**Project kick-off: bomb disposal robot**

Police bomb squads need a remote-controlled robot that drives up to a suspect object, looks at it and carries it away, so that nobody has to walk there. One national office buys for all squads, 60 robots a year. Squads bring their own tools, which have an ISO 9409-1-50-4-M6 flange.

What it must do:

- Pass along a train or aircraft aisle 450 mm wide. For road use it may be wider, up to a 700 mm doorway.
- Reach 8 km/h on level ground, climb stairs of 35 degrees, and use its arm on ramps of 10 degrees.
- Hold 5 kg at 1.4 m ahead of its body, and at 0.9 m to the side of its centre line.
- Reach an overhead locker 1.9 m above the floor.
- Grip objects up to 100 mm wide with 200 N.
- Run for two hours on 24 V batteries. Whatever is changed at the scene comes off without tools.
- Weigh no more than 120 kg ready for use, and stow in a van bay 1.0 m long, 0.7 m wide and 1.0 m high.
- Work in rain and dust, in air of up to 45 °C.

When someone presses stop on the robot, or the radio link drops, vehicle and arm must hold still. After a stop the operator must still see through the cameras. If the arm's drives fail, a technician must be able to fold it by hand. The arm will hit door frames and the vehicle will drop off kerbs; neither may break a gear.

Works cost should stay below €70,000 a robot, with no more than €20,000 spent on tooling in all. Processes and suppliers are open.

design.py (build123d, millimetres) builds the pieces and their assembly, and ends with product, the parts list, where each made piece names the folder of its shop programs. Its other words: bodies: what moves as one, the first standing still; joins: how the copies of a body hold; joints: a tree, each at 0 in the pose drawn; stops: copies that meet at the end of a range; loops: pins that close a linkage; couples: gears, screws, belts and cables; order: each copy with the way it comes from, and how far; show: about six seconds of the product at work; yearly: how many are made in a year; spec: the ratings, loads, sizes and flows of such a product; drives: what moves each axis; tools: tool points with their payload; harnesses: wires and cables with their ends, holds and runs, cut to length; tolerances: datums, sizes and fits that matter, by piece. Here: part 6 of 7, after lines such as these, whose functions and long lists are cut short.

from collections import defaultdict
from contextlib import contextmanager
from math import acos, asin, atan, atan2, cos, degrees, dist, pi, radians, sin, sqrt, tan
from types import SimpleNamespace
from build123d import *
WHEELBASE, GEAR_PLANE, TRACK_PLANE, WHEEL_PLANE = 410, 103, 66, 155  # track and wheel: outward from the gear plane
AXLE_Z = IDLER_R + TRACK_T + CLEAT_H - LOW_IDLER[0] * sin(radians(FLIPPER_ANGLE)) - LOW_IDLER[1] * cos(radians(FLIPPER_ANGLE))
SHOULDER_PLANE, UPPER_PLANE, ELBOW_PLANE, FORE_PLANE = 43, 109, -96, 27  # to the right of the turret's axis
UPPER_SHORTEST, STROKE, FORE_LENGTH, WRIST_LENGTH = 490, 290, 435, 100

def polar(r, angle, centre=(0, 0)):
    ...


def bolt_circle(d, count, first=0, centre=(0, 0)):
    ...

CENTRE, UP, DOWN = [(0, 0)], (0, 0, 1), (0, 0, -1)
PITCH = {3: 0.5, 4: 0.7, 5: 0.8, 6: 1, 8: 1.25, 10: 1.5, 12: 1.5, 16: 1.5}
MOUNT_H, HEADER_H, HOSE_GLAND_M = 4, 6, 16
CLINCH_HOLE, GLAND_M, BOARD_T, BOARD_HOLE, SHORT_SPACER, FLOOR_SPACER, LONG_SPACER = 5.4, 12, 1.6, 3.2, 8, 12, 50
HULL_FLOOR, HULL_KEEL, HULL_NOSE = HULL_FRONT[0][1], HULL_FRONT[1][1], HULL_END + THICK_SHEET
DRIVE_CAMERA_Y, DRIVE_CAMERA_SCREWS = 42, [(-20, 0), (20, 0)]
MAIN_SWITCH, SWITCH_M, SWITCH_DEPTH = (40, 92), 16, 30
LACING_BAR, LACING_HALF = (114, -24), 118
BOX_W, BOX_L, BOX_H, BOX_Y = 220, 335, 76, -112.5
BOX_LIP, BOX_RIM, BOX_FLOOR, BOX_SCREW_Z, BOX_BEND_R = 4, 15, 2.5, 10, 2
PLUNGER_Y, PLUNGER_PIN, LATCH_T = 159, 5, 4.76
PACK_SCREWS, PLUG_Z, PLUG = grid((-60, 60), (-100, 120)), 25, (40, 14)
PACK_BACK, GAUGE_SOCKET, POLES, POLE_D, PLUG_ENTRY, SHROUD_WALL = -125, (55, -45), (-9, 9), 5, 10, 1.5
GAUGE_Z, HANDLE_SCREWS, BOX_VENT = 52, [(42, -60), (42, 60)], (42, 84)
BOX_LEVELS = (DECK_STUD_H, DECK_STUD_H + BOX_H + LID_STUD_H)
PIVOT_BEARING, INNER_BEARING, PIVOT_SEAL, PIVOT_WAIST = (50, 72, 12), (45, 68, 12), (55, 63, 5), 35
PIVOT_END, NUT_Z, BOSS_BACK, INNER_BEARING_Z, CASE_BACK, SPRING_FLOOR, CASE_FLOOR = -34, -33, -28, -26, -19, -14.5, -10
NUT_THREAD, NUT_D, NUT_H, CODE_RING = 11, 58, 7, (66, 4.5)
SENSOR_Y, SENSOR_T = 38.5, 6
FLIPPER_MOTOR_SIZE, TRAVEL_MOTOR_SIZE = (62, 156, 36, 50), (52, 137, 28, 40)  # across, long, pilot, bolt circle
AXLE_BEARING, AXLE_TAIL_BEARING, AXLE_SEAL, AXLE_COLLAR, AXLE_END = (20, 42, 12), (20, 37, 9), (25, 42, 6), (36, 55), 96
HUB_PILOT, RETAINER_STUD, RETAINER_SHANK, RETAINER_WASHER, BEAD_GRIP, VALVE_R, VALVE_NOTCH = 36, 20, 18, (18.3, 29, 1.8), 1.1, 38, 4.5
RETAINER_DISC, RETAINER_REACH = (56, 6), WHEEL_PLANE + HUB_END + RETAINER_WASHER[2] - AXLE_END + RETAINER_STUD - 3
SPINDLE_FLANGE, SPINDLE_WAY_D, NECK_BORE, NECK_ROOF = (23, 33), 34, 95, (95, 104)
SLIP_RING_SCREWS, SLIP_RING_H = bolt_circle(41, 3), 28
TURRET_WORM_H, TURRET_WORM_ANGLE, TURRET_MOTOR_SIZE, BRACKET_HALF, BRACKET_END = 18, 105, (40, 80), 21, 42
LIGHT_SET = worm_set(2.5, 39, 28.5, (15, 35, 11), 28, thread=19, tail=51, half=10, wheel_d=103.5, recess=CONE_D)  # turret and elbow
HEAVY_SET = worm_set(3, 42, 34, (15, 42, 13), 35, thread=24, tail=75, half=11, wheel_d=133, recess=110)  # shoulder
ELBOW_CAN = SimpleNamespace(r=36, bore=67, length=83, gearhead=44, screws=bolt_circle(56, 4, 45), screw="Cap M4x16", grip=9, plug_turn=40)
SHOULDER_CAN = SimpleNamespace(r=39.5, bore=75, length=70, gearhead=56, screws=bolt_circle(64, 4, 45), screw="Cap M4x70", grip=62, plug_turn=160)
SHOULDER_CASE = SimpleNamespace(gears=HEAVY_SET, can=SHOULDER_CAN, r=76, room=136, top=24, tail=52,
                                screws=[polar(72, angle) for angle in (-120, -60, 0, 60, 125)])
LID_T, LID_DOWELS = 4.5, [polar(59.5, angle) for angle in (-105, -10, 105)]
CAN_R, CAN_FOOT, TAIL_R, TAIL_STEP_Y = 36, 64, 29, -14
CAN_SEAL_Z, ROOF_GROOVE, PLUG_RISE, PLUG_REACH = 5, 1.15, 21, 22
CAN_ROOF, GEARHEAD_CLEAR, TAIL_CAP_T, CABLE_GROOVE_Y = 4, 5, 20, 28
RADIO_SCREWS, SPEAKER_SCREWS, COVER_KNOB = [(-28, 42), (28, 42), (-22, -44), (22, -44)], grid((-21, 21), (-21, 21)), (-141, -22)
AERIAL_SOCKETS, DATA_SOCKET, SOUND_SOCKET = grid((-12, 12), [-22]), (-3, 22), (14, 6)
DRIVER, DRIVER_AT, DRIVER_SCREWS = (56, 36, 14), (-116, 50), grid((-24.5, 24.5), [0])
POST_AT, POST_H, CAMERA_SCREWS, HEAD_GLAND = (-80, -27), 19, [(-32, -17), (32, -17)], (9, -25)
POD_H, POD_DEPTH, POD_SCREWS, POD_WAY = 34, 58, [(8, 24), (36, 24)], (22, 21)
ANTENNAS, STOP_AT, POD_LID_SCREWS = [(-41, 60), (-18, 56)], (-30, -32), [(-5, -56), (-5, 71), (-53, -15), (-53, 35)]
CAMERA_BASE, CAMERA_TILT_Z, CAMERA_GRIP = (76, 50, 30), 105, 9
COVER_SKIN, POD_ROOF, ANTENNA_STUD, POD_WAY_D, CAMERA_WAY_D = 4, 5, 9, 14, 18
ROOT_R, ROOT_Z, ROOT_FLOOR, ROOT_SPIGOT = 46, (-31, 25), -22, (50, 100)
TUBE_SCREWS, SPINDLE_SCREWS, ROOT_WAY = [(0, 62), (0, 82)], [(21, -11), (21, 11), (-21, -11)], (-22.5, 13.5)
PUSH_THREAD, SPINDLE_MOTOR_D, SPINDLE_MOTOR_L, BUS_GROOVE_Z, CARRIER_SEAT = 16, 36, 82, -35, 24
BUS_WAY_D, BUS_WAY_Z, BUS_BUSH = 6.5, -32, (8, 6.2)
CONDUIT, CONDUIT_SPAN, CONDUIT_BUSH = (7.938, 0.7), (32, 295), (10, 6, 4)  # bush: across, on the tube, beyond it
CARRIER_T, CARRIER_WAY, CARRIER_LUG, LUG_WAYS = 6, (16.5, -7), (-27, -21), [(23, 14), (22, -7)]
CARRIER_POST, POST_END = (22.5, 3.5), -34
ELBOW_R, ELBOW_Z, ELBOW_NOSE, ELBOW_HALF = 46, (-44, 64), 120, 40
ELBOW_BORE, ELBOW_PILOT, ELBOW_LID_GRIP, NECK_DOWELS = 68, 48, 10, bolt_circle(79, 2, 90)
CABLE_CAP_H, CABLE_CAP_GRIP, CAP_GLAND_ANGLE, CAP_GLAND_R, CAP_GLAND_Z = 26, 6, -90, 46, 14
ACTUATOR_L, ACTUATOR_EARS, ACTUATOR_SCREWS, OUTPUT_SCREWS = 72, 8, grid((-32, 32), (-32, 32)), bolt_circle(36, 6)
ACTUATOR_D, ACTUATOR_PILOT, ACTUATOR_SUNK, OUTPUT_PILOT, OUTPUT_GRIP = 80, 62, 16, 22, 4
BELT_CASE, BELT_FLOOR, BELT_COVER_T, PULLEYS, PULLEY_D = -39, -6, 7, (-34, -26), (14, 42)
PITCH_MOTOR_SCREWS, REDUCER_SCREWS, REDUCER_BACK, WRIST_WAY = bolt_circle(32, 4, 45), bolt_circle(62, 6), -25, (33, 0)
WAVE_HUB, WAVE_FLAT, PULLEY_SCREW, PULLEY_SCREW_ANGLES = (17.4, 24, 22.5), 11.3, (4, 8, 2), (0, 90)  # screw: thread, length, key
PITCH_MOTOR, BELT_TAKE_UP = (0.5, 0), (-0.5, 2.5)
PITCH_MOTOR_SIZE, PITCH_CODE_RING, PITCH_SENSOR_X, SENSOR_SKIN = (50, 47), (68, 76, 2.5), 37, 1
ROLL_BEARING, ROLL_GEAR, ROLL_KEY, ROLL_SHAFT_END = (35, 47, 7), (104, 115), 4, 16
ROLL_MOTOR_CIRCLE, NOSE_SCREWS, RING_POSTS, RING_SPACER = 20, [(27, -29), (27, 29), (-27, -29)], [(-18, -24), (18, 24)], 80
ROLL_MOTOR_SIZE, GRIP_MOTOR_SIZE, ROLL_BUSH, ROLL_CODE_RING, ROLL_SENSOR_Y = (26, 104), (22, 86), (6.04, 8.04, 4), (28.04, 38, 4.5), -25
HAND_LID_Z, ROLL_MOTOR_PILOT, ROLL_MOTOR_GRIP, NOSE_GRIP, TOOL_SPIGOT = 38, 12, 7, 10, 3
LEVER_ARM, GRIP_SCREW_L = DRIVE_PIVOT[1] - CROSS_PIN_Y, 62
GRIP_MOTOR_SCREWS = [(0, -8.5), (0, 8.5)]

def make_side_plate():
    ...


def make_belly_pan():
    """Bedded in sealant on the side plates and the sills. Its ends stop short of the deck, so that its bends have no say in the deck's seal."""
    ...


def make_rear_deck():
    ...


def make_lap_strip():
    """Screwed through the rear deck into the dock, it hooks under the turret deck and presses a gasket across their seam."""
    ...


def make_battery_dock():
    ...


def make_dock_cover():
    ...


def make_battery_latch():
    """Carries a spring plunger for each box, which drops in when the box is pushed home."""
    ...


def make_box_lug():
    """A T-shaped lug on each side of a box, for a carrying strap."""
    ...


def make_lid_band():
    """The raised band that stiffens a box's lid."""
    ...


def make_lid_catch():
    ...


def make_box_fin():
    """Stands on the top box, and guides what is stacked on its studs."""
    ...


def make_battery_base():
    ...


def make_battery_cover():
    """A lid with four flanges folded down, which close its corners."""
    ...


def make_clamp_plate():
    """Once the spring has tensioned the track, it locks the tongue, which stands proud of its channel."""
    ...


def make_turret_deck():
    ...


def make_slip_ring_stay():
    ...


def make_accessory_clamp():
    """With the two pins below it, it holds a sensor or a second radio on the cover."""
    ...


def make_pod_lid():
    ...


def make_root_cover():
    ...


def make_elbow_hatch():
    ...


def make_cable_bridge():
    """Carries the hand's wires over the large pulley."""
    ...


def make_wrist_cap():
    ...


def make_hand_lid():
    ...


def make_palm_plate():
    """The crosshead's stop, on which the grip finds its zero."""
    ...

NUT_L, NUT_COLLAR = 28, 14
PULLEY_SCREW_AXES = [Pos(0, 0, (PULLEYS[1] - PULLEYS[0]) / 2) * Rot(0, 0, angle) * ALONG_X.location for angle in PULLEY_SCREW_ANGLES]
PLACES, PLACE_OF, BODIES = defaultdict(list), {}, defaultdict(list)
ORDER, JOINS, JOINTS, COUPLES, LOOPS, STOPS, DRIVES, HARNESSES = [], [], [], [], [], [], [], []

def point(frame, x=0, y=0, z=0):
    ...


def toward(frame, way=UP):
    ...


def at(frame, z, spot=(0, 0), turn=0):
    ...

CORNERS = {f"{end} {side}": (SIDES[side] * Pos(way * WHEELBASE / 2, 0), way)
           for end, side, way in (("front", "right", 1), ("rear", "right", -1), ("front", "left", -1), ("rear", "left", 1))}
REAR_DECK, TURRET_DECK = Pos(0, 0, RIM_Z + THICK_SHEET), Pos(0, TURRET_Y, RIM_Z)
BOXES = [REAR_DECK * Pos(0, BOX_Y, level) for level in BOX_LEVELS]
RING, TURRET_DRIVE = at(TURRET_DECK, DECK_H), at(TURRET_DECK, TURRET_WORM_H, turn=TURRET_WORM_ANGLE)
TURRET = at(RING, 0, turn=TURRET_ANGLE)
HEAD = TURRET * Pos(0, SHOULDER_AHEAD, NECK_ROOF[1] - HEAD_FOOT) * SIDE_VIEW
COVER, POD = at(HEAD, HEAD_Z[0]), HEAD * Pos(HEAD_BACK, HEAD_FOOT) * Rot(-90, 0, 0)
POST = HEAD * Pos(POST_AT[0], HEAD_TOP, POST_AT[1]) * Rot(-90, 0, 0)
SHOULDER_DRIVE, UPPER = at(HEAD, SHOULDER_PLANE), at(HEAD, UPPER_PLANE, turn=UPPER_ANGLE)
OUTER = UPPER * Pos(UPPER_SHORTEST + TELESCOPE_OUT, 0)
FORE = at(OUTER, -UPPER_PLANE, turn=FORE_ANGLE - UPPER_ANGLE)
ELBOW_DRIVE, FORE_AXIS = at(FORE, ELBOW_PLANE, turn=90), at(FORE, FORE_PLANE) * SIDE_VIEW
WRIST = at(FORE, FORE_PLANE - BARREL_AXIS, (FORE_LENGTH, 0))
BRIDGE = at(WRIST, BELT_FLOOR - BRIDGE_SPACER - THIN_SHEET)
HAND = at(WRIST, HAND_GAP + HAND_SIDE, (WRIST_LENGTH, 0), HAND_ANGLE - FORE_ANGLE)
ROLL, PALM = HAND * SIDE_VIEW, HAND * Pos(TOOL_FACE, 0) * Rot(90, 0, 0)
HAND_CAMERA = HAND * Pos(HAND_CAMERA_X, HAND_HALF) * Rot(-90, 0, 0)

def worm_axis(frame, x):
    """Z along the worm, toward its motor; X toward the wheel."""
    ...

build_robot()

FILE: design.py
# ======================================================================== Wiring

# Rails. VBAT: two packs of 25.2 V in parallel, each with a 30 A fuse. On the main board five relays switch it, after a precharge: one to
# each corner's travel motor (12 A; 15 A fuse, two wires a pole) and flipper motor (7 A; 8 A fuse), one to TURRET (5 A fuse) and ARM (25 A fuse).
# ARM climbs the turret on three AWG16 a pole and carries all its drives at once: shoulder 6 A, telescope 4 A, and 10 A for OUTER_ARM
# (15 A fuse, three AWG20 a pole) beyond the shoulder. At its fuses' ratings a wire of the hull bus bears 9.3 A at most, one of the arm bus 5 A.
# 12 V comes from a step-down converter that the main switch starts; it stays on at a stop, and each branch has a fuse to suit its wire.
# The stop button feeds 12 V to STOP, which feeds the relays' coils; the controller opens them too if the radio link is lost.
# Flipper, travel, turret, telescope, elbow and forearm roll motors carry their own drivers, and the shoulder's is in the head. They read
# the encoders and lift the brakes; each gets its rail and CAN by one lead. The wrist board drives the pitch, roll and grip motors and two
# brakes, and reads their encoders. Its logic, the nine angle sensors, cameras and radio run on 12 V. The bus passes the turret by a slip
# ring, shoulder, elbow and forearm along their axes, and the telescope in a rolling loop. A second slip ring feeds the grip motor.
# In the buses CAN is a twisted pair: it is balanced from the camera to the radio, and crimps like the other wires.

CAN, MOTOR_WIRES = ["CANH", "CANL"], ("P", "N", "A", "B")
CORNER_FEEDS = {"travel": (12, 2), "flipper": (7, 1)}  # amps, and wires a pole
ENDS = {"front": (1, "left", "right"), "rear": (-1, "right", "left")}  # the side whose motors lie toward the middle, then the other


def rail_of(corner):
    return corner.upper().replace(" ", "_")


def poles(rail, count):
    return count * [rail] + count * ["GND"]


def node_nets(rail, count=1):
    return poles(rail, count) + CAN


def motor_nets(name):
    return [f"{name}_{wire}" for wire in MOTOR_WIRES] + ["+3V3", "GND"]


def video_nets(*cameras):
    return [f"{core}_{camera}" for camera in cameras for core in ("VIDEOP", "VIDEON")]


BUS_NETS = [*poles("ARM", 3), *video_nets("HULL"), *CAN, "STOP", "BUS_12V"]
OUTER_NETS = [*poles("OUTER_ARM", 3), *node_nets("OUTER_12V"), *video_nets("ELBOW", "HAND")]
WRIST_NETS = [*node_nets("WRIST"), "WRIST_12V", "GND", *video_nets("HAND")]

# Each board's sockets in the order of their references: kind, place, turn, and the nets from pin 1 on
PORTS = {
    "Main board": {
        "lower battery": ("XT60", (-13, 20), 0, ["GND", "VBAT"]),
        "upper battery": ("XT60", (11, 20), 0, ["GND", "VBAT"]),
        "hull bus": ("Mini-Fit", (36, 56), 0, BUS_NETS),
        "turret motor": ("Mini-Fit", (-64, 56), 0, node_nets("TURRET")),
        "turret sensor": ("PH", (-18, 44), 0, node_nets("HULL_12V")),
    },
    "Turret board": {
        "turret bus": ("Mini-Fit", (-21, -15), 0, BUS_NETS),
        "arm bus": ("Mini-Fit", (-22.5, 0), 180, OUTER_NETS),
        "shoulder driver": ("Mini-Fit", (26, 14), 0, node_nets("SHOULDER")),
        "telescope motor": ("Micro-Fit", (-26, 15), 0, node_nets("TELESCOPE")),
        "shoulder sensor": ("PH", (-12, 18), 0, node_nets("HEAD_12V")),
        "turret camera": ("PH", (4, 18), 0, [*node_nets("HEAD_12V"), *video_nets("TURRET")]),
        "radio": ("PH", (8, -19), 0, [*node_nets("RADIO_12V"), *video_nets("HULL", "ELBOW", "HAND", "TURRET")]),
        "stop button": ("PH", (28, -19), 0, ["RADIO_12V", "STOP"]),
    },
    "Elbow board": {
        "arm bus": ("Mini-Fit", (-3, 13), 0, OUTER_NETS),
        "wrist bus": ("Micro-Fit", (18, -15), 0, WRIST_NETS),
        "elbow motor": ("Micro-Fit", (-12, -12), 0, node_nets("ELBOW")),
        "forearm motor": ("Micro-Fit", (33, 4), 0, node_nets("FOREARM")),
        "elbow sensor": ("PH", (17, 14), 90, node_nets("OUTER_12V")),
        "elbow camera": ("PH", (-24, 13), 90, [*node_nets("CAMERA_12V"), *video_nets("ELBOW")]),
    },
    "Wrist board": {
        "wrist bus": ("Micro-Fit", (-20, 0), 90, WRIST_NETS),
        "pitch motor": ("PH", (0, 21), 0, [*motor_nets("PITCH"), "BRAKES", "PITCH_BRAKE"]),
        "hand": ("PHD", (21, 0), 90, [*motor_nets("ROLL"), "BRAKES", "ROLL_BRAKE", *motor_nets("GRIP"), "WRIST_12V", "GND", *video_nets("HAND"),
                                      *node_nets("WRIST_12V")]),
    },
}
for end, (way, near, far) in ENDS.items():
    for side, motor, x in ((near, "travel", 77), (near, "flipper", 60), (far, "travel", -25), (far, "flipper", -42)):
        port = f"{end} {side} {motor}"
        PORTS["Main board"][port] = ("Mini-Fit", (way * x, way * 56), 90 - way * 90, node_nets(rail_of(port), CORNER_FEEDS[motor][1]))
    PORTS["Main board"][f"{end} sensors"] = ("PH", (way * 2, way * 44), 0, 2 * node_nets("HULL_12V") + ["HULL_12V", "GND", *video_nets(end.upper())])
PORTS["Main board"]["rear sensors"][3].extend(["STANDBY", "GND"])

COLOURS = {"GND": "black", "12V": "orange", "+3V3": "brown", "CANH": "white", "CANL": "blue", "STOP": "violet", "BRAKE": "violet",
           "STANDBY": "violet", "N": "black", "A": "green", "B": "grey", "VIDEOP": "yellow", "VIDEON": "grey"}
SIGNAL, FINE, FINEST, MARKED = "AWG24 PTFE", "AWG26 PTFE", "AWG28 PTFE", "a marker sleeve names its socket"
MOTOR_GAP = (152, -16)  # leads from the ends of the hull pass between a flipper motor and a travel motor
MOTOR_CABLE, CAMERA_CABLE = ("4x0.75 yellow cable", 5.5), ("6x0.14 black camera cable in twisted pairs", 4.6)
SERVO_CABLE, PAIR = ("3x0.75+4x0.14 yellow servo cable", 5.5), ("2x0.08 high-flex twisted pair, 120 ohm", 1.6)
SERVO_CORES = [("U", "brown", 6), ("V", "black", 6), ("W", "grey", 6), ("BRAKE_P", "violet 0.14 mm2", 0.3), ("BRAKE_N", "blue 0.14 mm2", 0.3),
               ("ENCODER_P", "green 0.14 mm2", 0.1), ("ENCODER_N", "white 0.14 mm2", 0.1)]
BRANCH_AMPS = {"BUS_12V": 2.4, "OUTER_12V": 0.8, "WRIST_12V": 0.2}
BUS_WIRE_AMPS, OUTER_WIRE_AMPS = 7.5, 3.4  # a third of ARM with BUS_12V, which shares its return; a third of OUTER_ARM
HEAVY_CONTACTS = {"amps": 10.5}  # Mini-Fit Plus HCS contacts, as rated in a housing of ten or twelve poles

# The free lengths of each harness, in the order of its runs
LENGTHS = {
    "front left travel": [100], "front left flipper": [95], "front right travel": [70, 130], "front right flipper": [70, 150],
    "front sensors": [90, 95, 100, 75, 72, 66], "rear right travel": [100], "rear right flipper": [95], "rear left travel": [70, 130],
    "rear left flipper": [70, 150], "rear sensors": [90, 95, 100, 75, 72, 66, 175], "hull bus": [70, 175], "turret motor": [135],
    "turret sensor": [90, 135], "lower battery": [205], "lower battery gauge": [120], "upper battery": [300], "upper battery gauge": [120],
    "turret bus": [145], "shoulder sensor": [130], "turret camera": [105], "shoulder driver": [100], "shoulder motor": [210, 195, 66, 61, 162],
    "radio": [155], "loudspeaker": [75], "rear pod": [75, 50, 55, 70, 130, 75, 135], "telescope motor": [235],
    "arm bus": [100, 208, 260, 258, 20, 20, 28, 105, 111, 112, 33, 248, 36, 118, 85, 75, 120], "elbow motor": [78, 240, 205],
    "elbow camera": [58, 160, 155], "forearm motor": [50], "wrist bus": [325, 120], "pitch motor": [60],
    "hand": [165, 140, 43, 65, 125, 130, 60], "grip motor": [75],
}


def socket(board, port, **more):
    return {"board": f"{board}-1", "ref": f"J{list(PORTS[board]).index(port) + 1}", "keyed": MARKED, **more}


def terminal(copy, frame, spot, out, row, by="lead", **more):
    return {"on": copy, "by": by, "at": point(frame, *spot), "out": toward(frame, out), "row": toward(frame, row), **more}


def hold(frame, spot, along, **how):
    return {"at": point(frame, *spot), "along": toward(frame, along), **how}


def mount(number, bundle):
    copy = f"Tie mount-{number}"
    return hold(PLACE_OF[copy], (0, 0, MOUNT_H + bundle / 2), (1, 0, 0), tie=copy)


def gland(number):
    return hold(PLACE_OF[f"Gland-{number}"], (0, 0, 12), UP, by=f"Gland-{number}")


def led(frame, *spots):
    return [point(frame, *spot) for spot in spots]


def colour(net):
    return next((COLOURS[word] for word in net.split("_") if word in COLOURS), "red")


def wires(board, port, to="unit", size=FINE, amps=0.5, pins=None, signal=FINE, start="plug", supply=2):
    """From these pins of a board's socket to an end's pins from 1 on. The first few carry the supply."""
    nets = PORTS[board][port][3]
    branch = [BRANCH_AMPS.get(before if net == "GND" else net, 0.1) for before, net in zip([None] + nets, nets)]
    return [[nets[pin - 1], f"{start}.{pin}", f"{to}.{k}", f"{size if k <= supply else signal} {colour(nets[pin - 1])}",
             amps if k <= supply else branch[pin - 1]] for k, pin in enumerate(pins or range(1, len(nets) + 1), 1)]


def paired(leads, kinds=("VIDEOP", "CANH")):
    """Conductors of a harness: a picture or CANH goes with the lead after it in a twisted pair."""
    singles, cables, leads = [], [], iter(leads)
    for lead in leads:
        if lead[0].split("_")[0] in kinds:
            cores = [[net, a.split(".")[1], b.split(".")[1], colour(net), amps] for net, a, b, _, amps in (lead, next(leads))]
            cables.append({"kind": PAIR[0], "d": PAIR[1], "from": lead[1].split(".")[0], "to": lead[2].split(".")[0], "cores": cores})
        else:
            singles.append(lead)
    return {"wires": singles, "cables": cables}


def harness(name, after, ends, runs, holds=None, cover="twisted", **conductors):
    lengths = iter(LENGTHS.get(name, ()))
    runs = [[item for stop in run[:-1] for item in ([stop, next(lengths, 0)] if isinstance(stop, str) else [stop])] + run[-1:] for run in runs]
    HARNESSES.append({"name": name, "after": after, "ends": ends, "holds": holds or {},
                      "runs": [{"via": run, "cover": cover} if cover else run for run in runs], **conductors})


def plug_in(board, port, after, unit_end, way, size=FINE, current=0.5, holds=None, signal=FINE, supply=2, **plug):
    """A bought unit's own twisted lead, to its socket on a board."""
    harness(port, after, {"plug": socket(board, port, **plug), "unit": unit_end}, [["plug", *way, "unit"]], holds,
            **paired(wires(board, port, size=size, amps=current, signal=signal, supply=supply), ["VIDEOP"]))


def outside_cable(board, port, after, unit_end, way, holds, kind, d, amps):
    cores = [[net, str(pin), str(pin), colour(net), amps if pin < 3 else 0.1] for pin, net in enumerate(PORTS[board][port][3], 1)]
    harness(port, after, {"plug": socket(board, port, fitted_in_place=True), "unit": unit_end}, [["plug", *way, "unit"]], holds, None,
            cables=[{"kind": kind, "d": d, "from": "plug", "to": "unit", "cores": cores}])


def angled_plug(name, kind, **rating):
    copy = f"{name} plug-1"
    return terminal(f"{name} motor-1", PLACE_OF[copy], (PLUG_REACH, 0, PLUG_RISE - 9), (1, 0, 0), UP, kind, drawn=copy, **rating)


def laced(number, bay, x, bundle=4.4):
    return {"bar": hold(bay, (x, LACING_BAR[0], LACING_BAR[1] + (CONDUIT[0] + bundle) / 2), (0, 1, 0), by="tape", on=f"Lacing bar-{number}")}


def wire_hull():
    board, across = "Main board", (1, 0, 0)
    for count, (end, (way, near, far)) in enumerate(ENDS.items(), 1):
        bay = Pos(0, 0, AXLE_Z) * Rot(0, 0, 90 - 90 * way)
        number = {side: list(CORNERS).index(f"{end} {side}") + 1 for side in (near, far)}
        for side, motor, spot, out, path, holds in (
                (near, "travel", (70, 136.8, -46.8), (0, -1, 0), led(bay, (76, 75, -22), (72, 110, -42)), None),
                (near, "flipper", (58, 109, 20), (0, -1, 0), led(bay, (60, 68, 5)), None),
                (far, "travel", (-34, 229.5, -29.1), (0, -1, 1), ["bar", *led(bay, (-24, *MOTOR_GAP), (-30, 205, -13))], laced(count, bay, -24, 5.8)),
                (far, "flipper", (-46, 239, 20), (0, -1, 0), ["bar", *led(bay, (-42, *MOTOR_GAP), (-40, 205, 14))], laced(count, bay, -42))):
            lead = terminal(f"{motor.title()} motor-{number[side]}", bay, spot, out, across, pitch=2.6)
            amps, each = CORNER_FEEDS[motor]
            plug_in(board, f"{end} {side} {motor}", "@left side", lead, path, "AWG16 PTFE", amps / each, holds, SIGNAL, 2 * each)
        port = f"{end} sensors"
        ends = {side: terminal(f"Angle sensor-{number[side]}", bay, (x * (GEAR_PLANE + BOSS_BACK - SENSOR_T), WHEELBASE / 2, SENSOR_Y + 2),
                               (-x, 0, 0), (0, 1, 0), pitch=1.2) for side, x in ((near, -1), (far, 1))}
        ends |= {"plug": socket(board, port),
                 "camera": terminal(f"Drive camera-{count}", bay, (0, HULL_NOSE, DRIVE_CAMERA_Y), (0, -1, 0), across, pitch=1.2)}
        runs = [["plug", "bar", *led(bay, (12, *MOTOR_GAP)), "fork"], ["fork", *led(bay, (-18, 200, 39)), near],
                ["fork", *led(bay, (33, 202, 39)), far], ["fork", "motor", *led(bay, (16, 274, 54), (4, 294, 46)), "camera"]]
        leads = [wire for k, to in enumerate((near, far, "camera")) for wire in wires(board, port, to, amps=0.2, pins=range(4 * k + 1, 4 * k + 5))]
        if end == "rear":
            ends["switch"] = terminal("Main switch-1", PLACE_OF["Main switch-1"], (0, 0, -SWITCH_DEPTH), DOWN, across, "solder", pitch=5)
            runs.append(["fork", *led(bay, (-30, 218, 48), (-72, 236, 52), (-90, 258, 46)), "switch"])
            leads += wires(board, port, "switch", amps=0.01, pins=(13, 14))
        holds = {"fork": hold(bay, (15, 194, 12), (0, 1, 1)), **laced(count, bay, 8),
                 "motor": hold(bay, (18, 253.6, 48.4), (0, *polar(1, 30)), by="tape", on=f"Flipper motor-{number[far]}")}
        harness(port, "@left side", ends, runs, holds, "braid", **paired(leads))

    bay = Pos(0, 0, AXLE_Z)
    stem = terminal("Slip ring stem-1", PLACE_OF["Slip ring stem-1"], (0, 0, -8), DOWN, (0, 1, 0), pitch=0.9)
    way = ["bar", *led(bay, (36, *MOTOR_GAP), (20, 212, -4), (2, 226, 24))]
    plug_in(board, "hull bus", "@turret", stem, way, "AWG16 PTFE", BUS_WIRE_AMPS, laced(1, bay, 36, 7.2), SIGNAL, 6, fitted_in_place=True, **HEAVY_CONTACTS)
    motor = terminal("Turret motor-1", worm_axis(TURRET_DRIVE, LIGHT_SET.x), (*polar(TURRET_MOTOR_SIZE[0] / 2, 135), 112), (-1, 1, 0), UP, pitch=1.8)
    plug_in(board, "turret motor", "@turret", motor, led(bay, (-66, 68, 0), (-78, 114, 50)), "AWG20 PTFE", 2.5, signal=SIGNAL)
    sensor = terminal("Angle sensor-5", PLACE_OF["Angle sensor-5"], (0, SENSOR_Y, -SENSOR_T), DOWN, across, pitch=1.2)
    plug_in(board, "turret sensor", "@turret", sensor, ["bar", *led(bay, (-8, *MOTOR_GAP), (-4, 186, 10))], current=0.1, holds=laced(1, bay, -10, 2.4))
    for k, (port, x) in enumerate((("lower battery", -10), ("upper battery", 10))):
        lugs = terminal(f"Battery socket-{k + 1}", REAR_DECK, (x, 73, BOX_LEVELS[k] + PLUG_Z - 7.5), DOWN, across, "solder", pitch=7)
        way = led(REAR_DECK, (3 * x, 0, -60), (3 * x, 30, -25), (x, 78 + 8 * k, -8)) + led(REAR_DECK, (x, 88, 45)) * k
        plug_in(board, port, "@turret", lugs, way, "AWG12 silicone", 25)
        ends = {"pack": terminal(f"Battery pack-{k + 1}", BOXES[k], (GAUGE_SOCKET[1], PACK_BACK - HEADER_H, GAUGE_SOCKET[0] + BOX_FLOOR), (0, -1, 0), UP, "JST PH 2"),
                "gauge": terminal(f"Charge gauge-{k + 1}", BOXES[k], (20, 9 - BOX_L / 2, GAUGE_Z), (0, 1, 0), UP, pitch=2)}
        harness(f"{port} gauge", f"Battery pack-{k + 1}", ends, [["pack", *led(BOXES[k], (-35, -146, 40), (-10, -145, 20), (14, -143, 38)), "gauge"]],
                wires=[[net, f"pack.{pin}", f"gauge.{pin}", f"{FINE} {colour(net)}", 0.01] for pin, net in enumerate(("VBAT", "GND"), 1)])


def wire_head():
    board, done, along = "Turret board", "Camera base-1", (1, 0, 0)
    ring_top = terminal("Turret slip ring-1", TURRET, (-8, 0, SPINDLE_FLANGE[1] + SLIP_RING_H), UP, (0, 1, 0), pitch=2.1)
    plug_in(board, "turret bus", done, ring_top, led(HEAD, (-74, -28, -46), (-58, -55, -20), (-55, -85, -14)), "AWG16 PTFE", BUS_WIRE_AMPS,
            signal=SIGNAL, supply=6, fitted_in_place=True, **HEAVY_CONTACTS)
    sensor = terminal("Angle sensor-6", SHOULDER_DRIVE, (0, SENSOR_Y, BOSS_BACK - SENSOR_T), DOWN, (0, 1, 0), pitch=1.2)
    plug_in(board, "shoulder sensor", done, sensor, led(HEAD, (-78, 32, -30), (-12, 37, -16)))
    camera = terminal("Camera base-1", POST, (0, 0, POST_H), DOWN, along, pitch=1.2)
    plug_in(board, "turret camera", done, camera, led(HEAD, (-100, 30, -34), (-81, 66, -27)))
    driver = at(HEAD, -DRIVER[2], DRIVER_AT)
    lead = terminal("Shoulder driver-1", driver, (-12, 0, 0), DOWN, along, pitch=2.2)
    plug_in(board, "shoulder driver", done, lead, led(HEAD, (-127, 32, -62)), "AWG18 PTFE", 6, signal=SIGNAL)
    holds = {"gland": gland(1), "lid": hold(SHOULDER_DRIVE, (*polar(60, 118), SHOULDER_CASE.top + LID_T + 2.8), (-0.8, -0.6, 0), by="tape", on="Shoulder lid-1"),
             "groove": hold(SHOULDER_DRIVE, (HEAVY_SET.x - 4, CABLE_GROOVE_Y, CAN_R - 3.2), (1, 0, 0), by="tape", on="Shoulder case-1"),
             "case": hold(SHOULDER_DRIVE, (HEAVY_SET.x - CAN_R - 2.9, 45, 0), (0, -0.6, 1), by="tape", on="Shoulder case-1")}
    way = [*led(HEAD, (-98, 49, -58), (-68, 42, -70), (-20, 20, -48)), "gland", *led(HEAD, (12, 106, -5), (20, 100, 48), (6, 78, 74)), "lid",
           *led(HEAD, (-48, 38, 75), (-66, 29, 76)), "groove", *led(HEAD, (-109, 33, 70)), "case",
           *led(HEAD, (-125, 64, 18), (-138, 108, 20), (-127, 150, 28))]
    ends = {"driver": terminal("Shoulder driver-1", driver, (12, 0, 0), DOWN, (0, 1, 0), "spring", pitch=3.5),
            "unit": angled_plug("Shoulder", "M12 8", amps=10)}
    cores = [[f"SHOULDER_{net}", str(pin), str(pin), core, amps] for pin, (net, core, amps) in enumerate(SERVO_CORES, 1)]
    harness("shoulder motor", done, ends, [["driver", *way, "unit"]], holds, None,
            cables=[{"kind": SERVO_CABLE[0], "d": SERVO_CABLE[1], "from": "driver", "to": "unit", "cores": cores}])

    radio = PLACE_OF["Radio-1"]
    data = terminal("Radio-1", radio, (*DATA_SOCKET, HEADER_H), UP, along, "JST PH 12")
    plug_in(board, "radio", done, data, led(HEAD, (-120, -35, -50), (-135, -10, -72), (-104, 20, -76)), SIGNAL, 0.9)
    ends = {"radio": terminal("Radio-1", radio, (*SOUND_SOCKET, HEADER_H), UP, along, "JST PH 2"),
            "coil": terminal("Loudspeaker-1", PLACE_OF["Loudspeaker-1"], (-13, 0, 16.5), (-1, 0, 0), UP, "solder", pitch=3)}
    harness("loudspeaker", "Radio-1", ends, [["radio", *led(HEAD, (-62, 6, -80)), "coil"]],
            wires=[[net, f"radio.{pin}", f"coil.{pin}", f"{FINE} {colour(net)}", 0.5] for pin, net in enumerate(("SOUND_P", "SOUND_N"), 1)])

    ends = {"plug": socket(board, "stop button", after=done),
            "unit": terminal("Stop button-1", POD, (STOP_AT[0], STOP_AT[1] + 11, 17), (0, 1, 0), UP, "solder", pitch=4)}
    holds = {"fork": hold(POD, (-11, *POD_WAY), along), "head": mount(2, 3.6) | {"after": done}}
    runs = [["plug", *led(HEAD, (-120, -28, -30), (-108, -42, -14)), "head", "fork", *led(POD, (-28, 10, 18)), "unit"]]
    for k, (foot, jack) in enumerate(zip(ANTENNAS, AERIAL_SOCKETS), 1):
        ends[f"foot{k}"] = terminal(f"Antenna-{k}", POD, (*foot, POD_H - ANTENNA_STUD), DOWN, along, "solder")
        ends[f"jack{k}"] = terminal("Radio-1", radio, (*jack, HEADER_H), UP, along, "SMA", keyed=MARKED)
        runs += [["fork", *led(POD, (-38, 38, 10)), f"foot{k}"], ["head", *led(HEAD, (-90, -45, -20), (-115 + 24 * k, -48, -55)), f"jack{k}"]]
    harness("rear pod", "Stop button nut-1", ends, runs, holds, None, wires=wires(board, "stop button", size=SIGNAL),
            cables=[{"kind": "coax", "d": 1.8, "from": f"foot{k}", "to": f"jack{k}"} for k in (1, 2)])

def wire_arm():
    along, carrier = (1, 0, 0), PLACE_OF["Bus carrier-1"]
    motor = terminal("Telescope motor-1", UPPER, (ROOT_SPIGOT[1] - SPINDLE_MOTOR_L, 4, 0), (-1, 0, 0), (0, 1, 0), pitch=1.8)
    plug_in("Turret board", "telescope motor", "Bus conduit-1", motor, led(HEAD, (-45, 14, -45), (-5, 6, -10), (0, 5, 80)), "AWG20 PTFE", 4)

    holds = {
        "head": mount(1, BUS_WAY_D),
        "root": hold(UPPER, (CONDUIT_SPAN[0] + 4, *ROOT_WAY), along, by="Bus conduit-1"),
        "mouth": hold(UPPER, (CONDUIT_SPAN[1] + 1, *ROOT_WAY), along, by="Conduit bush-1"),
        "loop": hold(carrier, (*LUG_WAYS[0], sum(CARRIER_LUG) / 2), DOWN, by="Bus carrier-1"),
        "post": hold(carrier, (*CARRIER_POST, POST_END - BUS_WAY_D / 2), (0, -1, 0), by="tape", on="Bus carrier-1"),
        "turn": hold(carrier, (*LUG_WAYS[1], sum(CARRIER_LUG) / 2), UP, by="Bus carrier-1"),
        "back": hold(carrier, (*CARRIER_WAY, CARRIER_T / 2), UP, by="Bus carrier-1"),
        "first": hold(OUTER, (-200, 11.4, -10.8), along, tie="Push tube-1"),
        "middle": hold(OUTER, (-90, 5, -14.9), along, tie="Push tube-1"),
        "tip": hold(OUTER, (21, 0, -15.7), along, tie="Push tube-1"),
        "shaft": hold(OUTER, (ELBOW_PILOT / 2 - 2, 0, BUS_WAY_Z), (-1, 0, 0), by="Bus bush-1", after="@outer arm"),
        "fork": hold(FORE, (24, 0, ELBOW_PLANE + BOSS_BACK - CAP_GLAND_Z), along),
        "cap": hold(PLACE_OF["Hose gland-2"], (0, 0, 12), UP, by="Hose gland-2", after="Hose gland-2"),
        "bay": hold(PLACE_OF["Hose gland-1"], (0, 0, 12), UP, by="Hose gland-1", after="Hose gland-2"),
    }
    ends = {"plug": socket("Turret board", "arm bus", fitted_in_place=True),
            "unit": socket("Elbow board", "arm bus", fitted_in_place=True, after="Hose gland-2"),
            "angle": socket("Elbow board", "elbow sensor", fitted_in_place=True, after="Hose gland-2"),
            "sensor": terminal("Angle sensor-7", ELBOW_DRIVE, (0, SENSOR_Y, BOSS_BACK - SENSOR_T), DOWN, (0, 1, 0), pitch=1.2, after="Angle sensor-7")}
    trunk = ["plug", *led(HEAD, (-68, -8, -48), (-62, -32, -20)), "head", *led(HEAD, (-8, -4, 10), (0, -4, 90), (10, -16, 119)), "root", "mouth",
             *led(UPPER, (380, -24, 14), (404, 0, 17), (380, 24, 14)), "loop", "post", "turn", "back", "first", "middle",
             *led(OUTER, (-35, 8, -13.6)), "tip", *led(OUTER, (33, 0, -24)), "shaft", *led(OUTER, (5, 0, -50)),
             *led(FORE, (0, 0, -30), (1, 0, -123)), "fork", "cap"]
    runs = [trunk, ["cap", *led(FORE, (97, 8, -128)), "bay"], ["bay", *led(FORE, (89, 22, -2)), "unit"],
            ["fork", *led(FORE, (-20, 0, -142)), "sensor"], ["bay", *led(FORE, (93, 28, 5), (94, 10, 20)), "angle"]]
    leads = wires("Turret board", "arm bus", size="AWG20 PTFE", amps=OUTER_WIRE_AMPS, supply=6)
    leads += wires("Elbow board", "elbow sensor", "sensor", amps=0.1, start="angle")
    harness("arm bus", "Conduit bush-1", ends, runs, holds, "braid", **paired(leads))
    HARNESSES[-1]["runs"][1]["cover"] = "conduit 8"  # out of doors it runs in a closed hose, sealed in both its glands

    board, done = "Elbow board", "Camera base-2"
    way = [*led(FORE, (65, 18, -10)), "gland", *led(FORE, (70, 10, -100), (68, -22, -82), (44, -46, -64), (0, -58, -64)), "tie",
           *led(FORE, (-62, -16, -66), (-110, -8, -102), (-166, -26, -130))]
    outside_cable(board, "elbow motor", done, angled_plug("Elbow", "M12 power 4"), way, {"gland": gland(3), "tie": mount(3, 5.6)}, *MOTOR_CABLE, 4)
    camera = terminal(done, PLACE_OF[done], (25, CAMERA_BASE[1] / 2, 12), (0, 1, 0), along)
    way = ["gland", *led(FORE, (96, -8, -88), (110, -8, -64)), "tie", *led(FORE, (90, 56, -44), (20, 62, -26))]
    outside_cable(board, "elbow camera", done, camera, way, {"gland": gland(2), "tie": mount(4, 4.8)}, *CAMERA_CABLE, 0.5)
    actuator = terminal("Roll actuator-1", FORE, (ELBOW_NOSE - ACTUATOR_SUNK, 22, FORE_PLANE + 12), (-1, 0, 0), UP, pitch=1.6)
    plug_in(board, "forearm motor", "Roll actuator-1", actuator, led(FORE, (85, 18, 41)), "AWG20 PTFE", 2)

    ends = {"plug": socket(board, "wrist bus", fitted_in_place=True), "unit": socket("Wrist board", "wrist bus", after="@belt case")}
    way = [*led(FORE, (75, 8, 28), (100, 0, FORE_PLANE), (220, 0, FORE_PLANE)), "tube", *led(WRIST, (-70, 0, 42), (-38, 0, 50), (-29, 0, 78))]
    harness("wrist bus", "Tie mount-2", ends, [["plug", *way, "unit"]], {"tube": mount(5, 3.9)},
            **paired(wires(board, "wrist bus", size="AWG20 PTFE", amps=4)))


def wire_hand():
    board, along = "Wrist board", (1, 0, 0)
    motor = terminal("Pitch motor-1", WRIST, (PITCH_MOTOR[0], PITCH_MOTOR_SIZE[0] / 2, 41), (0, 1, 0), UP, pitch=1.1)
    plug_in(board, "pitch motor", "Wrist board-1", motor, led(WRIST, (0, 30, 70), (0, 40, 54)), SIGNAL, 2)
    ends = {"plug": socket(board, "hand", fitted_in_place=True),
            "motor": terminal("Roll motor-1", PLACE_OF["Roll motor-1"], (0, 0, -ROLL_MOTOR_SIZE[1]), DOWN, along, pitch=1.2),
            "ring": terminal("Hand slip ring-1", PLACE_OF["Hand slip ring-1"], (0, 0, -20), DOWN, along, pitch=1.2),
            "camera": terminal("Hand camera-1", HAND_CAMERA, (0, 0, 0), DOWN, along, "JST GH 4")}
    for axis, copy in (("pitch", "Angle sensor-8"), ("roll", "Angle sensor-9")):
        ends[axis] = terminal(copy, PLACE_OF[copy], (0, SENSOR_Y, -SENSOR_T), DOWN, along, "solder", pitch=2, after=copy)
    trunk = ["plug", *led(WRIST, (29, 0, 71), (35, 0, 45), (*WRIST_WAY, -10), (38, 0, -37)), "bridge", *led(WRIST, (98, 0, -37), (WRIST_LENGTH, 0, 5)), "hand"]
    runs = [trunk, ["hand", *led(HAND, (-22, -6, 30)), "motor"], ["hand", *led(HAND, (-20, 6, 28), (-22, 8, 8)), "ring"],
            ["hand", *led(HAND, (-5, 12, 32), (50, 20, 8)), "camera"], ["hand", *led(HAND, (-10, 20, 28), (20, 24, -8), (34, 14, -19)), "pitch"],
            ["pitch", *led(HAND, (55, 0, -21)), "roll"]]
    leads = [lead for to, size, amps, first, last in (("motor", FINE, 1.5, 1, 8), ("ring", FINE, 1.5, 9, 14), ("camera", FINEST, 0.1, 15, 18),
                                                      ("pitch", FINEST, 0.1, 19, 22))
             for lead in wires(board, "hand", to, size, amps, range(first, last + 1), FINEST)]
    leads += [[net, f"pitch.{pin}", f"roll.{pin}", f"{FINEST} {colour(net)}", 0.1] for pin, net in enumerate(node_nets("WRIST_12V"), 1)]
    holds = {"bridge": hold(BRIDGE, (68, 0, -2.8), along, tie="Cable bridge-1"), "hand": mount(6, 5.6)}
    harness("hand", "@roll unit", ends, runs, holds, "braid", **paired(leads))
    ends = {"motor": terminal("Grip motor-1", PLACE_OF["Grip motor-1"], (0, 0, -GRIP_MOTOR_SIZE[1]), DOWN, along, pitch=1.2),
            "rotor": terminal("Hand slip rotor-1", ROLL, (0, 0, ROLL_SHAFT_END + 5), UP, along, "solder", pitch=2)}
    coil = led(ROLL, *[(*polar(8, 90 * k), 34 - 2 * k) for k in range(5)])
    harness("grip motor", "Grip motor-1", ends, [["motor", *coil, "rotor"]], cover=None,
            wires=[[net, f"motor.{pin}", f"rotor.{pin}", f"{FINE} {colour(net)}", 1.5 if pin < 3 else 0.1] for pin, net in enumerate(motor_nets("GRIP"), 1)])


wire_hull()
wire_head()
wire_arm()
wire_hand()


# ======================================================================== Parts list

AL, AL_HARD, AL_SHEET = "aluminium 6061-T6", "aluminium 7075-T6", "aluminium 5052-H32"
SHAFT_STEEL, GEAR_STEEL, BRONZE, ACETAL, NBR = "alloy steel 42CrMo4", "case-hardening steel 16MnCr5", "phosphor bronze", "acetal (POM)", "rubber NBR"
SATIN, OLIVE, BLACK, GREY = "#9b958c anodised aluminium", "#4f4a3a anodised aluminium", "#1d1e20 anodised aluminium", "#4b4f52 paint"
BARE, DARK_STEEL, RUBBER, PLASTIC = "aluminium", "blackened steel", "black rubber", "black plastic"

MADE = {
    (AL, GREY): ["Side plate", "Turret deck"],
    (AL_SHEET, GREY): ["Belly pan"],
    (AL_HARD, GREY): ["Clamp plate"],
    (AL_SHEET, SATIN): ["Rear deck", "Dock cover", "Battery latch", "Box fin", "Battery cover", "Root cover", "Elbow hatch", "Wrist cap", "Hand lid",
                        "Lap strip", "Box lug", "Lid band", "Lid catch", "Accessory clamp"],
    (AL_SHEET, BLACK): ["Pod lid", "Slip ring stay", "Cable bridge"],
    (AL, SATIN): ["Battery dock", "Battery base", "Deck stud", "Lid stud", "Turret ring", "Head cover", "Camera post", "Outer arm", "Outer arm cover",
                  "Elbow housing", "Forearm flange", "Wrist barrel", "Belt case", "Belt cover", "Hand housing", "Hand nose", "Inner tube", "Forearm tube",
                  "Elbow lid"],
    (AL, BLACK): ["Tool bay", "Turret neck", "Turret head", "Rear pod", "Worm case", "Shoulder lid", "Tail cap", "Shoulder can",
                  "Elbow can", "Crank tube", "Cable cap", "Frame knob", "Wheel hub", "Shoulder case", "Seal cap"],
    (AL, OLIVE): ["Idler disc", "Sprocket", "Rim half"],
    (AL, BARE): ["Gear case", "Motor bracket", "Worm bracket", "Bracket cap", "Push tube", "Bus conduit", "Lacing bar", "Roll block", "Axle spacer",
                 "Gear pan", "Deck sill"],
    (AL_HARD, OLIVE): ["Flipper root", "Flipper frame"],
    (AL_HARD, BLACK): ["Arm root", "Palm", "Palm plate", "Drive link", "Guide link", "Finger", "Wheel retainer"],
    (AL_HARD, BARE): ["Pivot tube", "Turret spindle", "Elbow shaft", "Roll shaft", "Seal sleeve", "Mouth frame"],
    (SHAFT_STEEL, DARK_STEEL): ["Axle"],
    (GEAR_STEEL, "steel"): ["Flipper gear", "Flipper pinion", "Axle gear", "Travel pinion", "Roll gear", "Roll pinion", "Worm", "Shoulder worm"],
    (SHAFT_STEEL, "steel"): ["Steel cone"],
    ("stainless steel 303", "stainless steel"): ["Idler pin"],
    ("stainless steel 304", "stainless steel"): ["Pad shim"],
    ("spring steel", "#8c1c1c paint"): ["Track spring"],
    (BRONZE, "bronze"): ["Worm wheel", "Shoulder worm wheel", "Bronze cone", "Crosshead"],
    (ACETAL, PLASTIC): ["Slide rail", "Top rail", "Wear button", "Wear pad", "Port cover"],
    ("PA12", PLASTIC): ["Gear guard", "Bus carrier"],
    (NBR, RUBBER): ["Deck gasket", "Lap gasket", "Wiper", "Finger pad"],
    ("FR4", "green"): ["Main board", "Turret board", "Elbow board", "Wrist board"],
}


def threads(m, spots, start, end, male=False, pitch=None):
    return [{"male": male, "d": m, "pitch": pitch or PITCH[m], "from": [*spot, start], "to": [*spot, end]} for spot in spots]


def can_motor_threads(can):
    tip = -can.length - 9
    return threads(16, CENTRE, 5 - can.length, tip, True) + threads(12, CENTRE, tip, -can.length, pitch=1)


def pulley_threads():
    m = PULLEY_SCREW[0]
    return [{"male": False, "d": m, "pitch": PITCH[m], "from": point(axis, z=PULLEY_D[1] / 2), "to": point(axis, z=WAVE_HUB[1] / 2)}
            for axis in PULLEY_SCREW_AXES]


def unit(name, finish, *parts, **more):
    """A bought unit's parts, each (piece, grams) or (piece, grams, threads)."""
    return {part[0]: {"bought": name, "finish": finish, "grams": part[1], **({"threads": part[2]} if part[2:] else {}), **more} for part in parts}


def bearing(piece, name, grams):
    return unit(name, "steel", (f"{piece} inner", round(0.6 * grams)), (f"{piece} outer", round(0.4 * grams)))


PIECES = {name: {"folder": name.lower().replace(" ", "_"), "material": material, "finish": finish}
          for (material, finish), names in MADE.items() for name in names}
PIECES["Axle"]["threads"] = threads(10, CENTRE, AXLE_END, AXLE_END - 22)
PIECES["Wheel retainer"]["threads"] = threads(10, CENTRE, RETAINER_STUD - RETAINER_REACH, -RETAINER_REACH, True)
for kind, standard in (("Cap", "ISO4762"), ("Button", "ISO7380"), ("Dowel", "ISO2338")):
    PIECES |= {name: {"bought": name.replace(kind, standard), "finish": DARK_STEEL if name.endswith(("10.9", "12.9")) else "stainless steel"}
               for name in PLACES if name.split()[0] == kind}  # high-tensile screws, which lie in the gears' grease, hold the gearmotors
PIECES |= {name: {"bought": size} for name, size in {
    "Clinch nut": "CLINCH M4", "Vent nut": "ISO4035 M12x1.5", "Stem nut": "ISO4035 M12x1", "Can nut": "ISO4035 M16x1.5",
    "Tow eye nut": "ISO4032 M8", "Elbow O-ring": "ORING 63x2", "Shoulder O-ring": "ORING 71x2", "Roof O-ring": "ORING 18x1.5",
    "Gland": "GLAND M12", "Set screw M4x8": "ISO4026 M4x8"}.items()}
PIECES |= {
    **bearing("Pivot bearing", "sealed ball bearing 61910-2RS, 50 x 72 x 12", 130),
    **bearing("Case bearing", "sealed ball bearing 61909-2RS, 45 x 68 x 12", 125),
    **bearing("Elbow lid bearing", "sealed thin-section ball bearing 61810-2RS, 50 x 65 x 7", 52),
    **bearing("Elbow bearing", "sealed thin-section ball bearing 61811-2RS, 55 x 72 x 9", 83),
    **bearing("Roll bearing", "sealed thin-section ball bearing 61807-2RS, 35 x 47 x 7", 30),
    **bearing("Worm bearing", "angular-contact ball bearing 7202, 15 x 35 x 11", 45),
    **bearing("Shoulder worm bearing", "angular-contact ball bearing 7302, 15 x 42 x 13", 80),
    **bearing("Axle tail bearing", "sealed ball bearing 61904-2RS, 20 x 37 x 9", 38),
    **bearing("Axle bearing", "sealed ball bearing 6004-2RS, 20 x 42 x 12", 69),
    **bearing("Idler bearing", "sealed ball bearing 6001-2RS, 12 x 28 x 8", 22),
    **unit("crossed-roller bearing 55 x 120 x 15 with mounting holes", "steel", ("Slew bearing inner", 360), ("Slew bearing outer", 600)),
    **unit("shaft seal 55 x 63 x 5", RUBBER, ("Pivot seal", 8), material=NBR),
    **unit("shaft seal 25 x 42 x 6", RUBBER, ("Axle seal", 10), material=NBR),
    **unit("dirt seal 126 x 131 x 5", RUBBER, ("Turret seal", 8), material=NBR),
    **unit("shaft seal 15 x 24 x 5", RUBBER, ("Worm seal", 3), material=NBR),
    **unit("square-section rubber ring 126 x 132 x 9", RUBBER, ("Idler tyre", 13), material=NBR),
    **unit("disc spring 78 x 45.4 x 3, free height 5.3, 10 kN as fitted", DARK_STEEL, ("Disc spring", 74)),
    **unit("disc spring 78 x 45.4 x 2.25, free height 5, 5 kN as fitted", DARK_STEEL, ("Light disc spring", 56)),
    **unit("PTFE-lined plain bush ISO 3547, 14 x 16 x 10", "bronze", ("Pinion bush", 3)),
    **unit("PTFE-lined plain bush ISO 3547, 6 x 8 x 4", "bronze", ("Roll bush", 1)),
    **unit("slim self-locking nut M45 x 1.5", "steel", ("Clutch nut", 52, threads(INNER_BEARING[0], CENTRE, 0, NUT_H, pitch=1.5))),
    **unit("magnetic code ring 58 x 66 x 4.5", "steel", ("Code ring", 20)),
    **unit("magnetic code ring 28 x 38 x 4.5", "steel", ("Roll code ring", 14)),
    **unit("magnetic code ring 68 x 76 x 2.5, read from its face", "stainless steel", ("Pitch code ring", 13)),
    **unit("absolute encoder reading head 12 V 0.3 W, CAN", PLASTIC, ("Angle sensor", 6)),
    **unit("key DIN 6885 AB 6 x 6 x 20", "steel", ("Gear key", 5)),
    **unit("key DIN 6885 A 6 x 6 x 32", "steel", ("Hub key", 9)),
    **unit("key DIN 6885 A 4 x 4 x 9", "steel", ("Roll key", 1)),
    **unit("shim washer DIN 988 8 x 14 x 0.3, chosen at fitting", "stainless steel", ("Button shim", 0.3)),
    **unit("shim washer 20 x 25 x 1", "steel", ("Axle shim", 1)),
    **unit("shim washer 50 x 55 x 0.5, chosen at fitting to centre the gear", "steel", ("Pivot shim", 2)),
    **unit("shim washer 35 x 38.6 x 1", "steel", ("Roll shim", 2)),
    **unit("shim washer 28 x 35 x 0.3, chosen at fitting", "steel", ("Worm shim", 1)),
    **unit("shim washer 32 x 42 x 0.3, chosen at fitting", "steel", ("Shoulder worm shim", 1)),
    **unit("circlip DIN 471 20 x 1.2", "stainless steel", ("Axle circlip", 2), material="spring steel"),
    **unit("spring plunger M8 with ramped 5 mm pin and pull knob", "stainless steel", ("Box plunger", 16, threads(8, CENTRE, 0, -LATCH_T, True))),
    **unit("star knob DIN 6336, 25 across, M5 x 10", PLASTIC, ("Star knob", 8, threads(5, CENTRE, 0, -10, True))),
    **unit("snap ring SW 35 for shafts", DARK_STEEL, ("Roll ring", 3), material="spring steel"),
    **unit("serrated lock washer 18.3 x 29 x 1.8", "stainless steel", ("Retainer washer", 7)),
    **unit("large washer 8.4 x 24 x 2", "stainless steel", ("Tow eye washer", 6)),
    **unit("large washer 6.4 x 30 x 2", "steel", ("Axle washer", 10)),
    **unit("hexagon spacer M3 x 12, female both ends", "brass", ("Floor spacer", 2, threads(3, CENTRE, 0, FLOOR_SPACER))),
    **unit("hexagon spacer M3 x 8, male and female", "brass", ("Short spacer", 2, threads(3, CENTRE, 8, 1.5) + threads(3, CENTRE, 0, -5, True))),
    **unit("hexagon spacer M3 x 30, male and female", "brass", ("Bridge spacer", 6, threads(3, CENTRE, 30, 23.5) + threads(3, CENTRE, 0, -5, True))),
    **unit("flanged nylon cable bush 6.5 x 8 x 6.2", PLASTIC, ("Bus bush", 1)),
    **unit("nylon end bush for 8 mm tube", PLASTIC, ("Conduit bush", 1)),
    **unit("IP68 gland M16 x 1.5 for corrugated hose", PLASTIC, ("Hose gland", 9, threads(HOSE_GLAND_M, CENTRE, 0, -8, True))),
    **unit("self-adhesive cable tie mount 13 x 13", PLASTIC, ("Tie mount", 1)),
    **unit("hexagon spacer M3 x 50, male and female", "brass", ("Long spacer", 10, threads(3, CENTRE, 50, 43.5) + threads(3, CENTRE, 0, -5, True))),
    **unit("hexagon spacer M3 x 80, male and female", "brass", ("Ring spacer", 17, threads(3, CENTRE, 80, 73.5) + threads(3, CENTRE, 0, -5, True))),
    **unit("pressure vent M12 x 1.5", "#3a3a3a plastic", ("Vent", 5, threads(12, CENTRE, 0, -10, True))),
    **unit("funnel grease nipple DIN 3405 M5", "stainless steel", ("Grease nipple", 2, threads(5, CENTRE, 0, -5.5, True))),
    **unit("eye bolt DIN 580 M8", "stainless steel", ("Tow eye", 55, threads(8, CENTRE, 0, -13, True))),
    **unit("screw plug DIN 908 M20 x 1.5", "stainless steel", ("Anchor screw", 42, threads(20, CENTRE, 0, -14, True, 1.5))),
    **unit("rubber blanking plug 8.5 mm", RUBBER, ("Blanking plug", 1), material=NBR),
    **unit("rubber tube plug 57 mm", RUBBER, ("Tube plug", 20), material=NBR),
    **unit("tractor-tread tyre 4.00-4 with inner tube", RUBBER, ("Tyre", 1300), ("Inner tyre tube", 50), material="rubber NR"),
    **unit("cleated track belt, 62 wide, 29 pitch, with drive lugs and two rows of guide horns", RUBBER, ("Track", 1320), material="rubber NR"),
    **unit("brushless servo gearmotor 24 V 150 W, planetary 324:1, splined shaft, brake, encoder, CAN controller", "steel",
           ("Flipper motor", 1500, threads(5, bolt_circle(FLIPPER_MOTOR_SIZE[3], 4, 45), 0, -11)), ("Flipper motor shaft", 95)),
    **unit("brushless servo gearmotor 24 V 250 W, planetary 28:1, brake, encoder, CAN controller", "steel",
           ("Travel motor", 1150, threads(4, bolt_circle(TRAVEL_MOTOR_SIZE[3], 4, 45), 0, -9)), ("Travel motor shaft", 50)),
    **unit("brushless servo gearmotor 24 V 60 W, planetary 36:1, brake, multi-turn encoder, CAN controller", "steel",
           ("Turret motor", 480), ("Turret motor output", 30)),
    **unit("flat brushless servo gearmotor 24 V 150 W, 75 across, planetary 40:1, brake with release screw, two-wire encoder", "steel",
           ("Shoulder motor", 1000, can_motor_threads(SHOULDER_CAN)), ("Shoulder motor output", 30)),
    **unit("servo driver 24 V, 10 A rated and 20 A peak, with brake output and CAN", BLACK, ("Shoulder driver", 40)),
    **unit("servo gearmotor 24 V 100 W, planetary 30:1, brake with release screw, encoder, CAN controller", "steel",
           ("Elbow motor", 780, can_motor_threads(ELBOW_CAN)), ("Elbow motor output", 30)),
    **unit("angled plug M12 power, 4 poles, 12 A", "stainless steel", ("Elbow plug", 22, threads(12, CENTRE, 0, -8, True, 1))),
    **unit("angled hybrid plug M12, 3 poles of 10 A and 4 of 2 A", "stainless steel", ("Shoulder plug", 22, threads(12, CENTRE, 0, -8, True, 1))),
    **unit("servo gearmotor 24 V 90 W, 16:1, with self-locking lead screw Tr16 x 4, thrust bearing, limit switches, encoder, CAN controller", "steel",
           ("Telescope motor", 680), ("Telescope spindle", 430), ("Telescope nut", 48, threads(20, CENTRE, 0, NUT_L - NUT_COLLAR, True, 1.5))),
    **unit("hollow-shaft strain wave actuator size 17, 24 V 50 W, 120:1, crossed-roller bearing, brake, encoders, CAN controller", SATIN,
           ("Roll actuator", 1020), ("Roll actuator output", 180, threads(5, OUTPUT_SCREWS, 0, -11))),
    **unit("hollow strain wave reducer size 20, 120:1, with crossed-roller bearing", "steel",
           ("Wrist reducer", 330), ("Wave generator", 50), ("Flexspline", 140, threads(5, OUTPUT_SCREWS, 0, -11))),
    **unit("flat DC motor 24 V 50 W with brake and encoder", "steel", ("Pitch motor", 340, threads(3, PITCH_MOTOR_SCREWS, 0, -7)), ("Pitch motor shaft", 10)),
    **unit("timing pulley 3M, 15 teeth", BARE, ("Motor pulley", 3)),
    **unit("timing pulley 3M, 45 teeth, bore 24 H7, tapped for two set screws", BARE, ("Reducer pulley", 20, pulley_threads())),
    **unit("timing belt 291-3M-6", RUBBER, ("Wrist belt", 4), material="rubber CR"),
    **unit("DC motor 24 V 30 W, planetary gearhead 260:1 for 8 N m, brake, encoder", "steel",
           ("Roll motor", 300, threads(3, bolt_circle(ROLL_MOTOR_CIRCLE, 2, 90), 0, -7)), ("Roll motor shaft", 16)),
    **unit("DC motor 24 V 30 W, planetary gearhead 72:1, with lead screw M8, thrust bearing and encoder", "steel",
           ("Grip motor", 180, threads(3, GRIP_MOTOR_SCREWS, TOOL_SPIGOT, -2)), ("Grip screw", 22, threads(8, CENTRE, 20, GRIP_SCREW_L, True))),
    **unit("slip ring, 6 ways of 10 A, 2 of 3 A and two twisted pairs", PLASTIC, ("Turret slip ring", 70), ("Slip ring stem", 45, threads(12, CENTRE, 0, -8, True, 1))),
    **unit("capsule slip ring, 6 ways of 2 A", PLASTIC, ("Hand slip ring", 14), ("Hand slip rotor", 6)),
    **unit("lithium-ion battery pack 25.2 V 30 Ah in a sealed case, with protection circuit for parallel use, thermistor, 30 A fuse, "
           "recessed female contacts, and a gauge outlet fused at 0.5 A", "#27408b plastic", ("Battery pack", 5000, threads(4, PACK_SCREWS, 0, 9))),
    **unit("blind-mate battery socket, 2 shrouded floating pins, 60 A", PLASTIC, ("Battery socket", 30)),
    **unit("charge gauge 25 V 0.1 W with five LEDs", "#2b2e33 plastic", ("Charge gauge", 20)),
    **unit("folding case handle, 120 between centres", "stainless steel", ("Box handle", 75, threads(4, [(x, 0) for _, x in HANDLE_SCREWS], 0, 9))),
    **unit("sealed driving camera 12 V 2 W with lamps, balanced video", SATIN, ("Drive camera", 70, threads(4, DRIVE_CAMERA_SCREWS, 0, 9))),
    **unit("sealed gripper camera 12 V 1 W, balanced video", SATIN, ("Hand camera", 30)),
    **unit("sealed pan-tilt camera with two servo motors, 12 V 6 W, CAN, balanced video", "#bdb9b0 paint",
           ("Camera base", 190), ("Camera upright", 220), ("Camera head", 180)),
    **unit("radio modem 12 V 10 W, with video encoder and four balanced inputs", BLACK, ("Radio", 130)),
    **unit("loudspeaker 50 mm, 8 ohm 2 W", PLASTIC, ("Loudspeaker", 45, threads(3, SPEAKER_SCREWS, 0, 5))),
    **unit("rod antenna on a spring foot, M8 stud", "#c9c9c2 plastic", ("Antenna", 70, threads(8, CENTRE, 0, -ANTENNA_STUD, True))),
    **unit("sealed latching push switch 16 mm, 36 V 2 A", "stainless steel",
           ("Main switch", 18, threads(SWITCH_M, CENTRE, 0, -14, True, 1)), ("Main switch nut", 3, threads(SWITCH_M, CENTRE, 0, 3, pitch=1))),
    **unit("emergency stop switch 22 mm, one break contact 24 V 3 A", "#3d4046 plastic",
           ("Stop button", 55, threads(22, CENTRE, 0, -16, True, 1)), ("Stop button nut", 3, threads(22, CENTRE, 0, 5, pitch=1))),
}


def copies(piece, shape):
    return [place * shape for place in PLACES[piece]]


if __name__ == "__main__":
    assembly = Compound(children=[
        *copies("Side plate", make_side_plate()),  # Side plate
        *copies("Turret deck", make_turret_deck()),  # Turret deck
        *copies("Belly pan", make_belly_pan()),  # Belly pan
        *copies("Clamp plate", make_clamp_plate()),  # Clamp plate
        *copies("Rear deck", make_rear_deck()),  # Rear deck
        *copies("Dock cover", make_dock_cover()),  # Dock cover
        *copies("Battery latch", make_battery_latch()),  # Battery latch
        *copies("Box fin", make_box_fin()),  # Box fin
        *copies("Lap strip", make_lap_strip()),  # Lap strip
        *copies("Box lug", make_box_lug()),  # Box lug
        *copies("Lid band", make_lid_band()),  # Lid band
        *copies("Lid catch", make_lid_catch()),  # Lid catch
        *copies("Accessory clamp", make_accessory_clamp()),  # Accessory clamp
        *copies("Battery cover", make_battery_cover()),  # Battery cover
        *copies("Root cover", make_root_cover()),  # Root cover
        *copies("Elbow hatch", make_elbow_hatch()),  # Elbow hatch
        *copies("Wrist cap", make_wrist_cap()),  # Wrist cap
        *copies("Hand lid", make_hand_lid()),  # Hand lid
        *copies("Pod lid", make_pod_lid()),  # Pod lid
        *copies("Palm plate", make_palm_plate()),  # Palm plate
        *copies("Slip ring stay", make_slip_ring_stay()),  # Slip ring stay
        *copies("Cable bridge", make_cable_bridge()),  # Cable bridge
        *copies("Battery dock", make_battery_dock()),  # Battery dock
        *copies("Battery base", make_battery_base()),  # Battery base
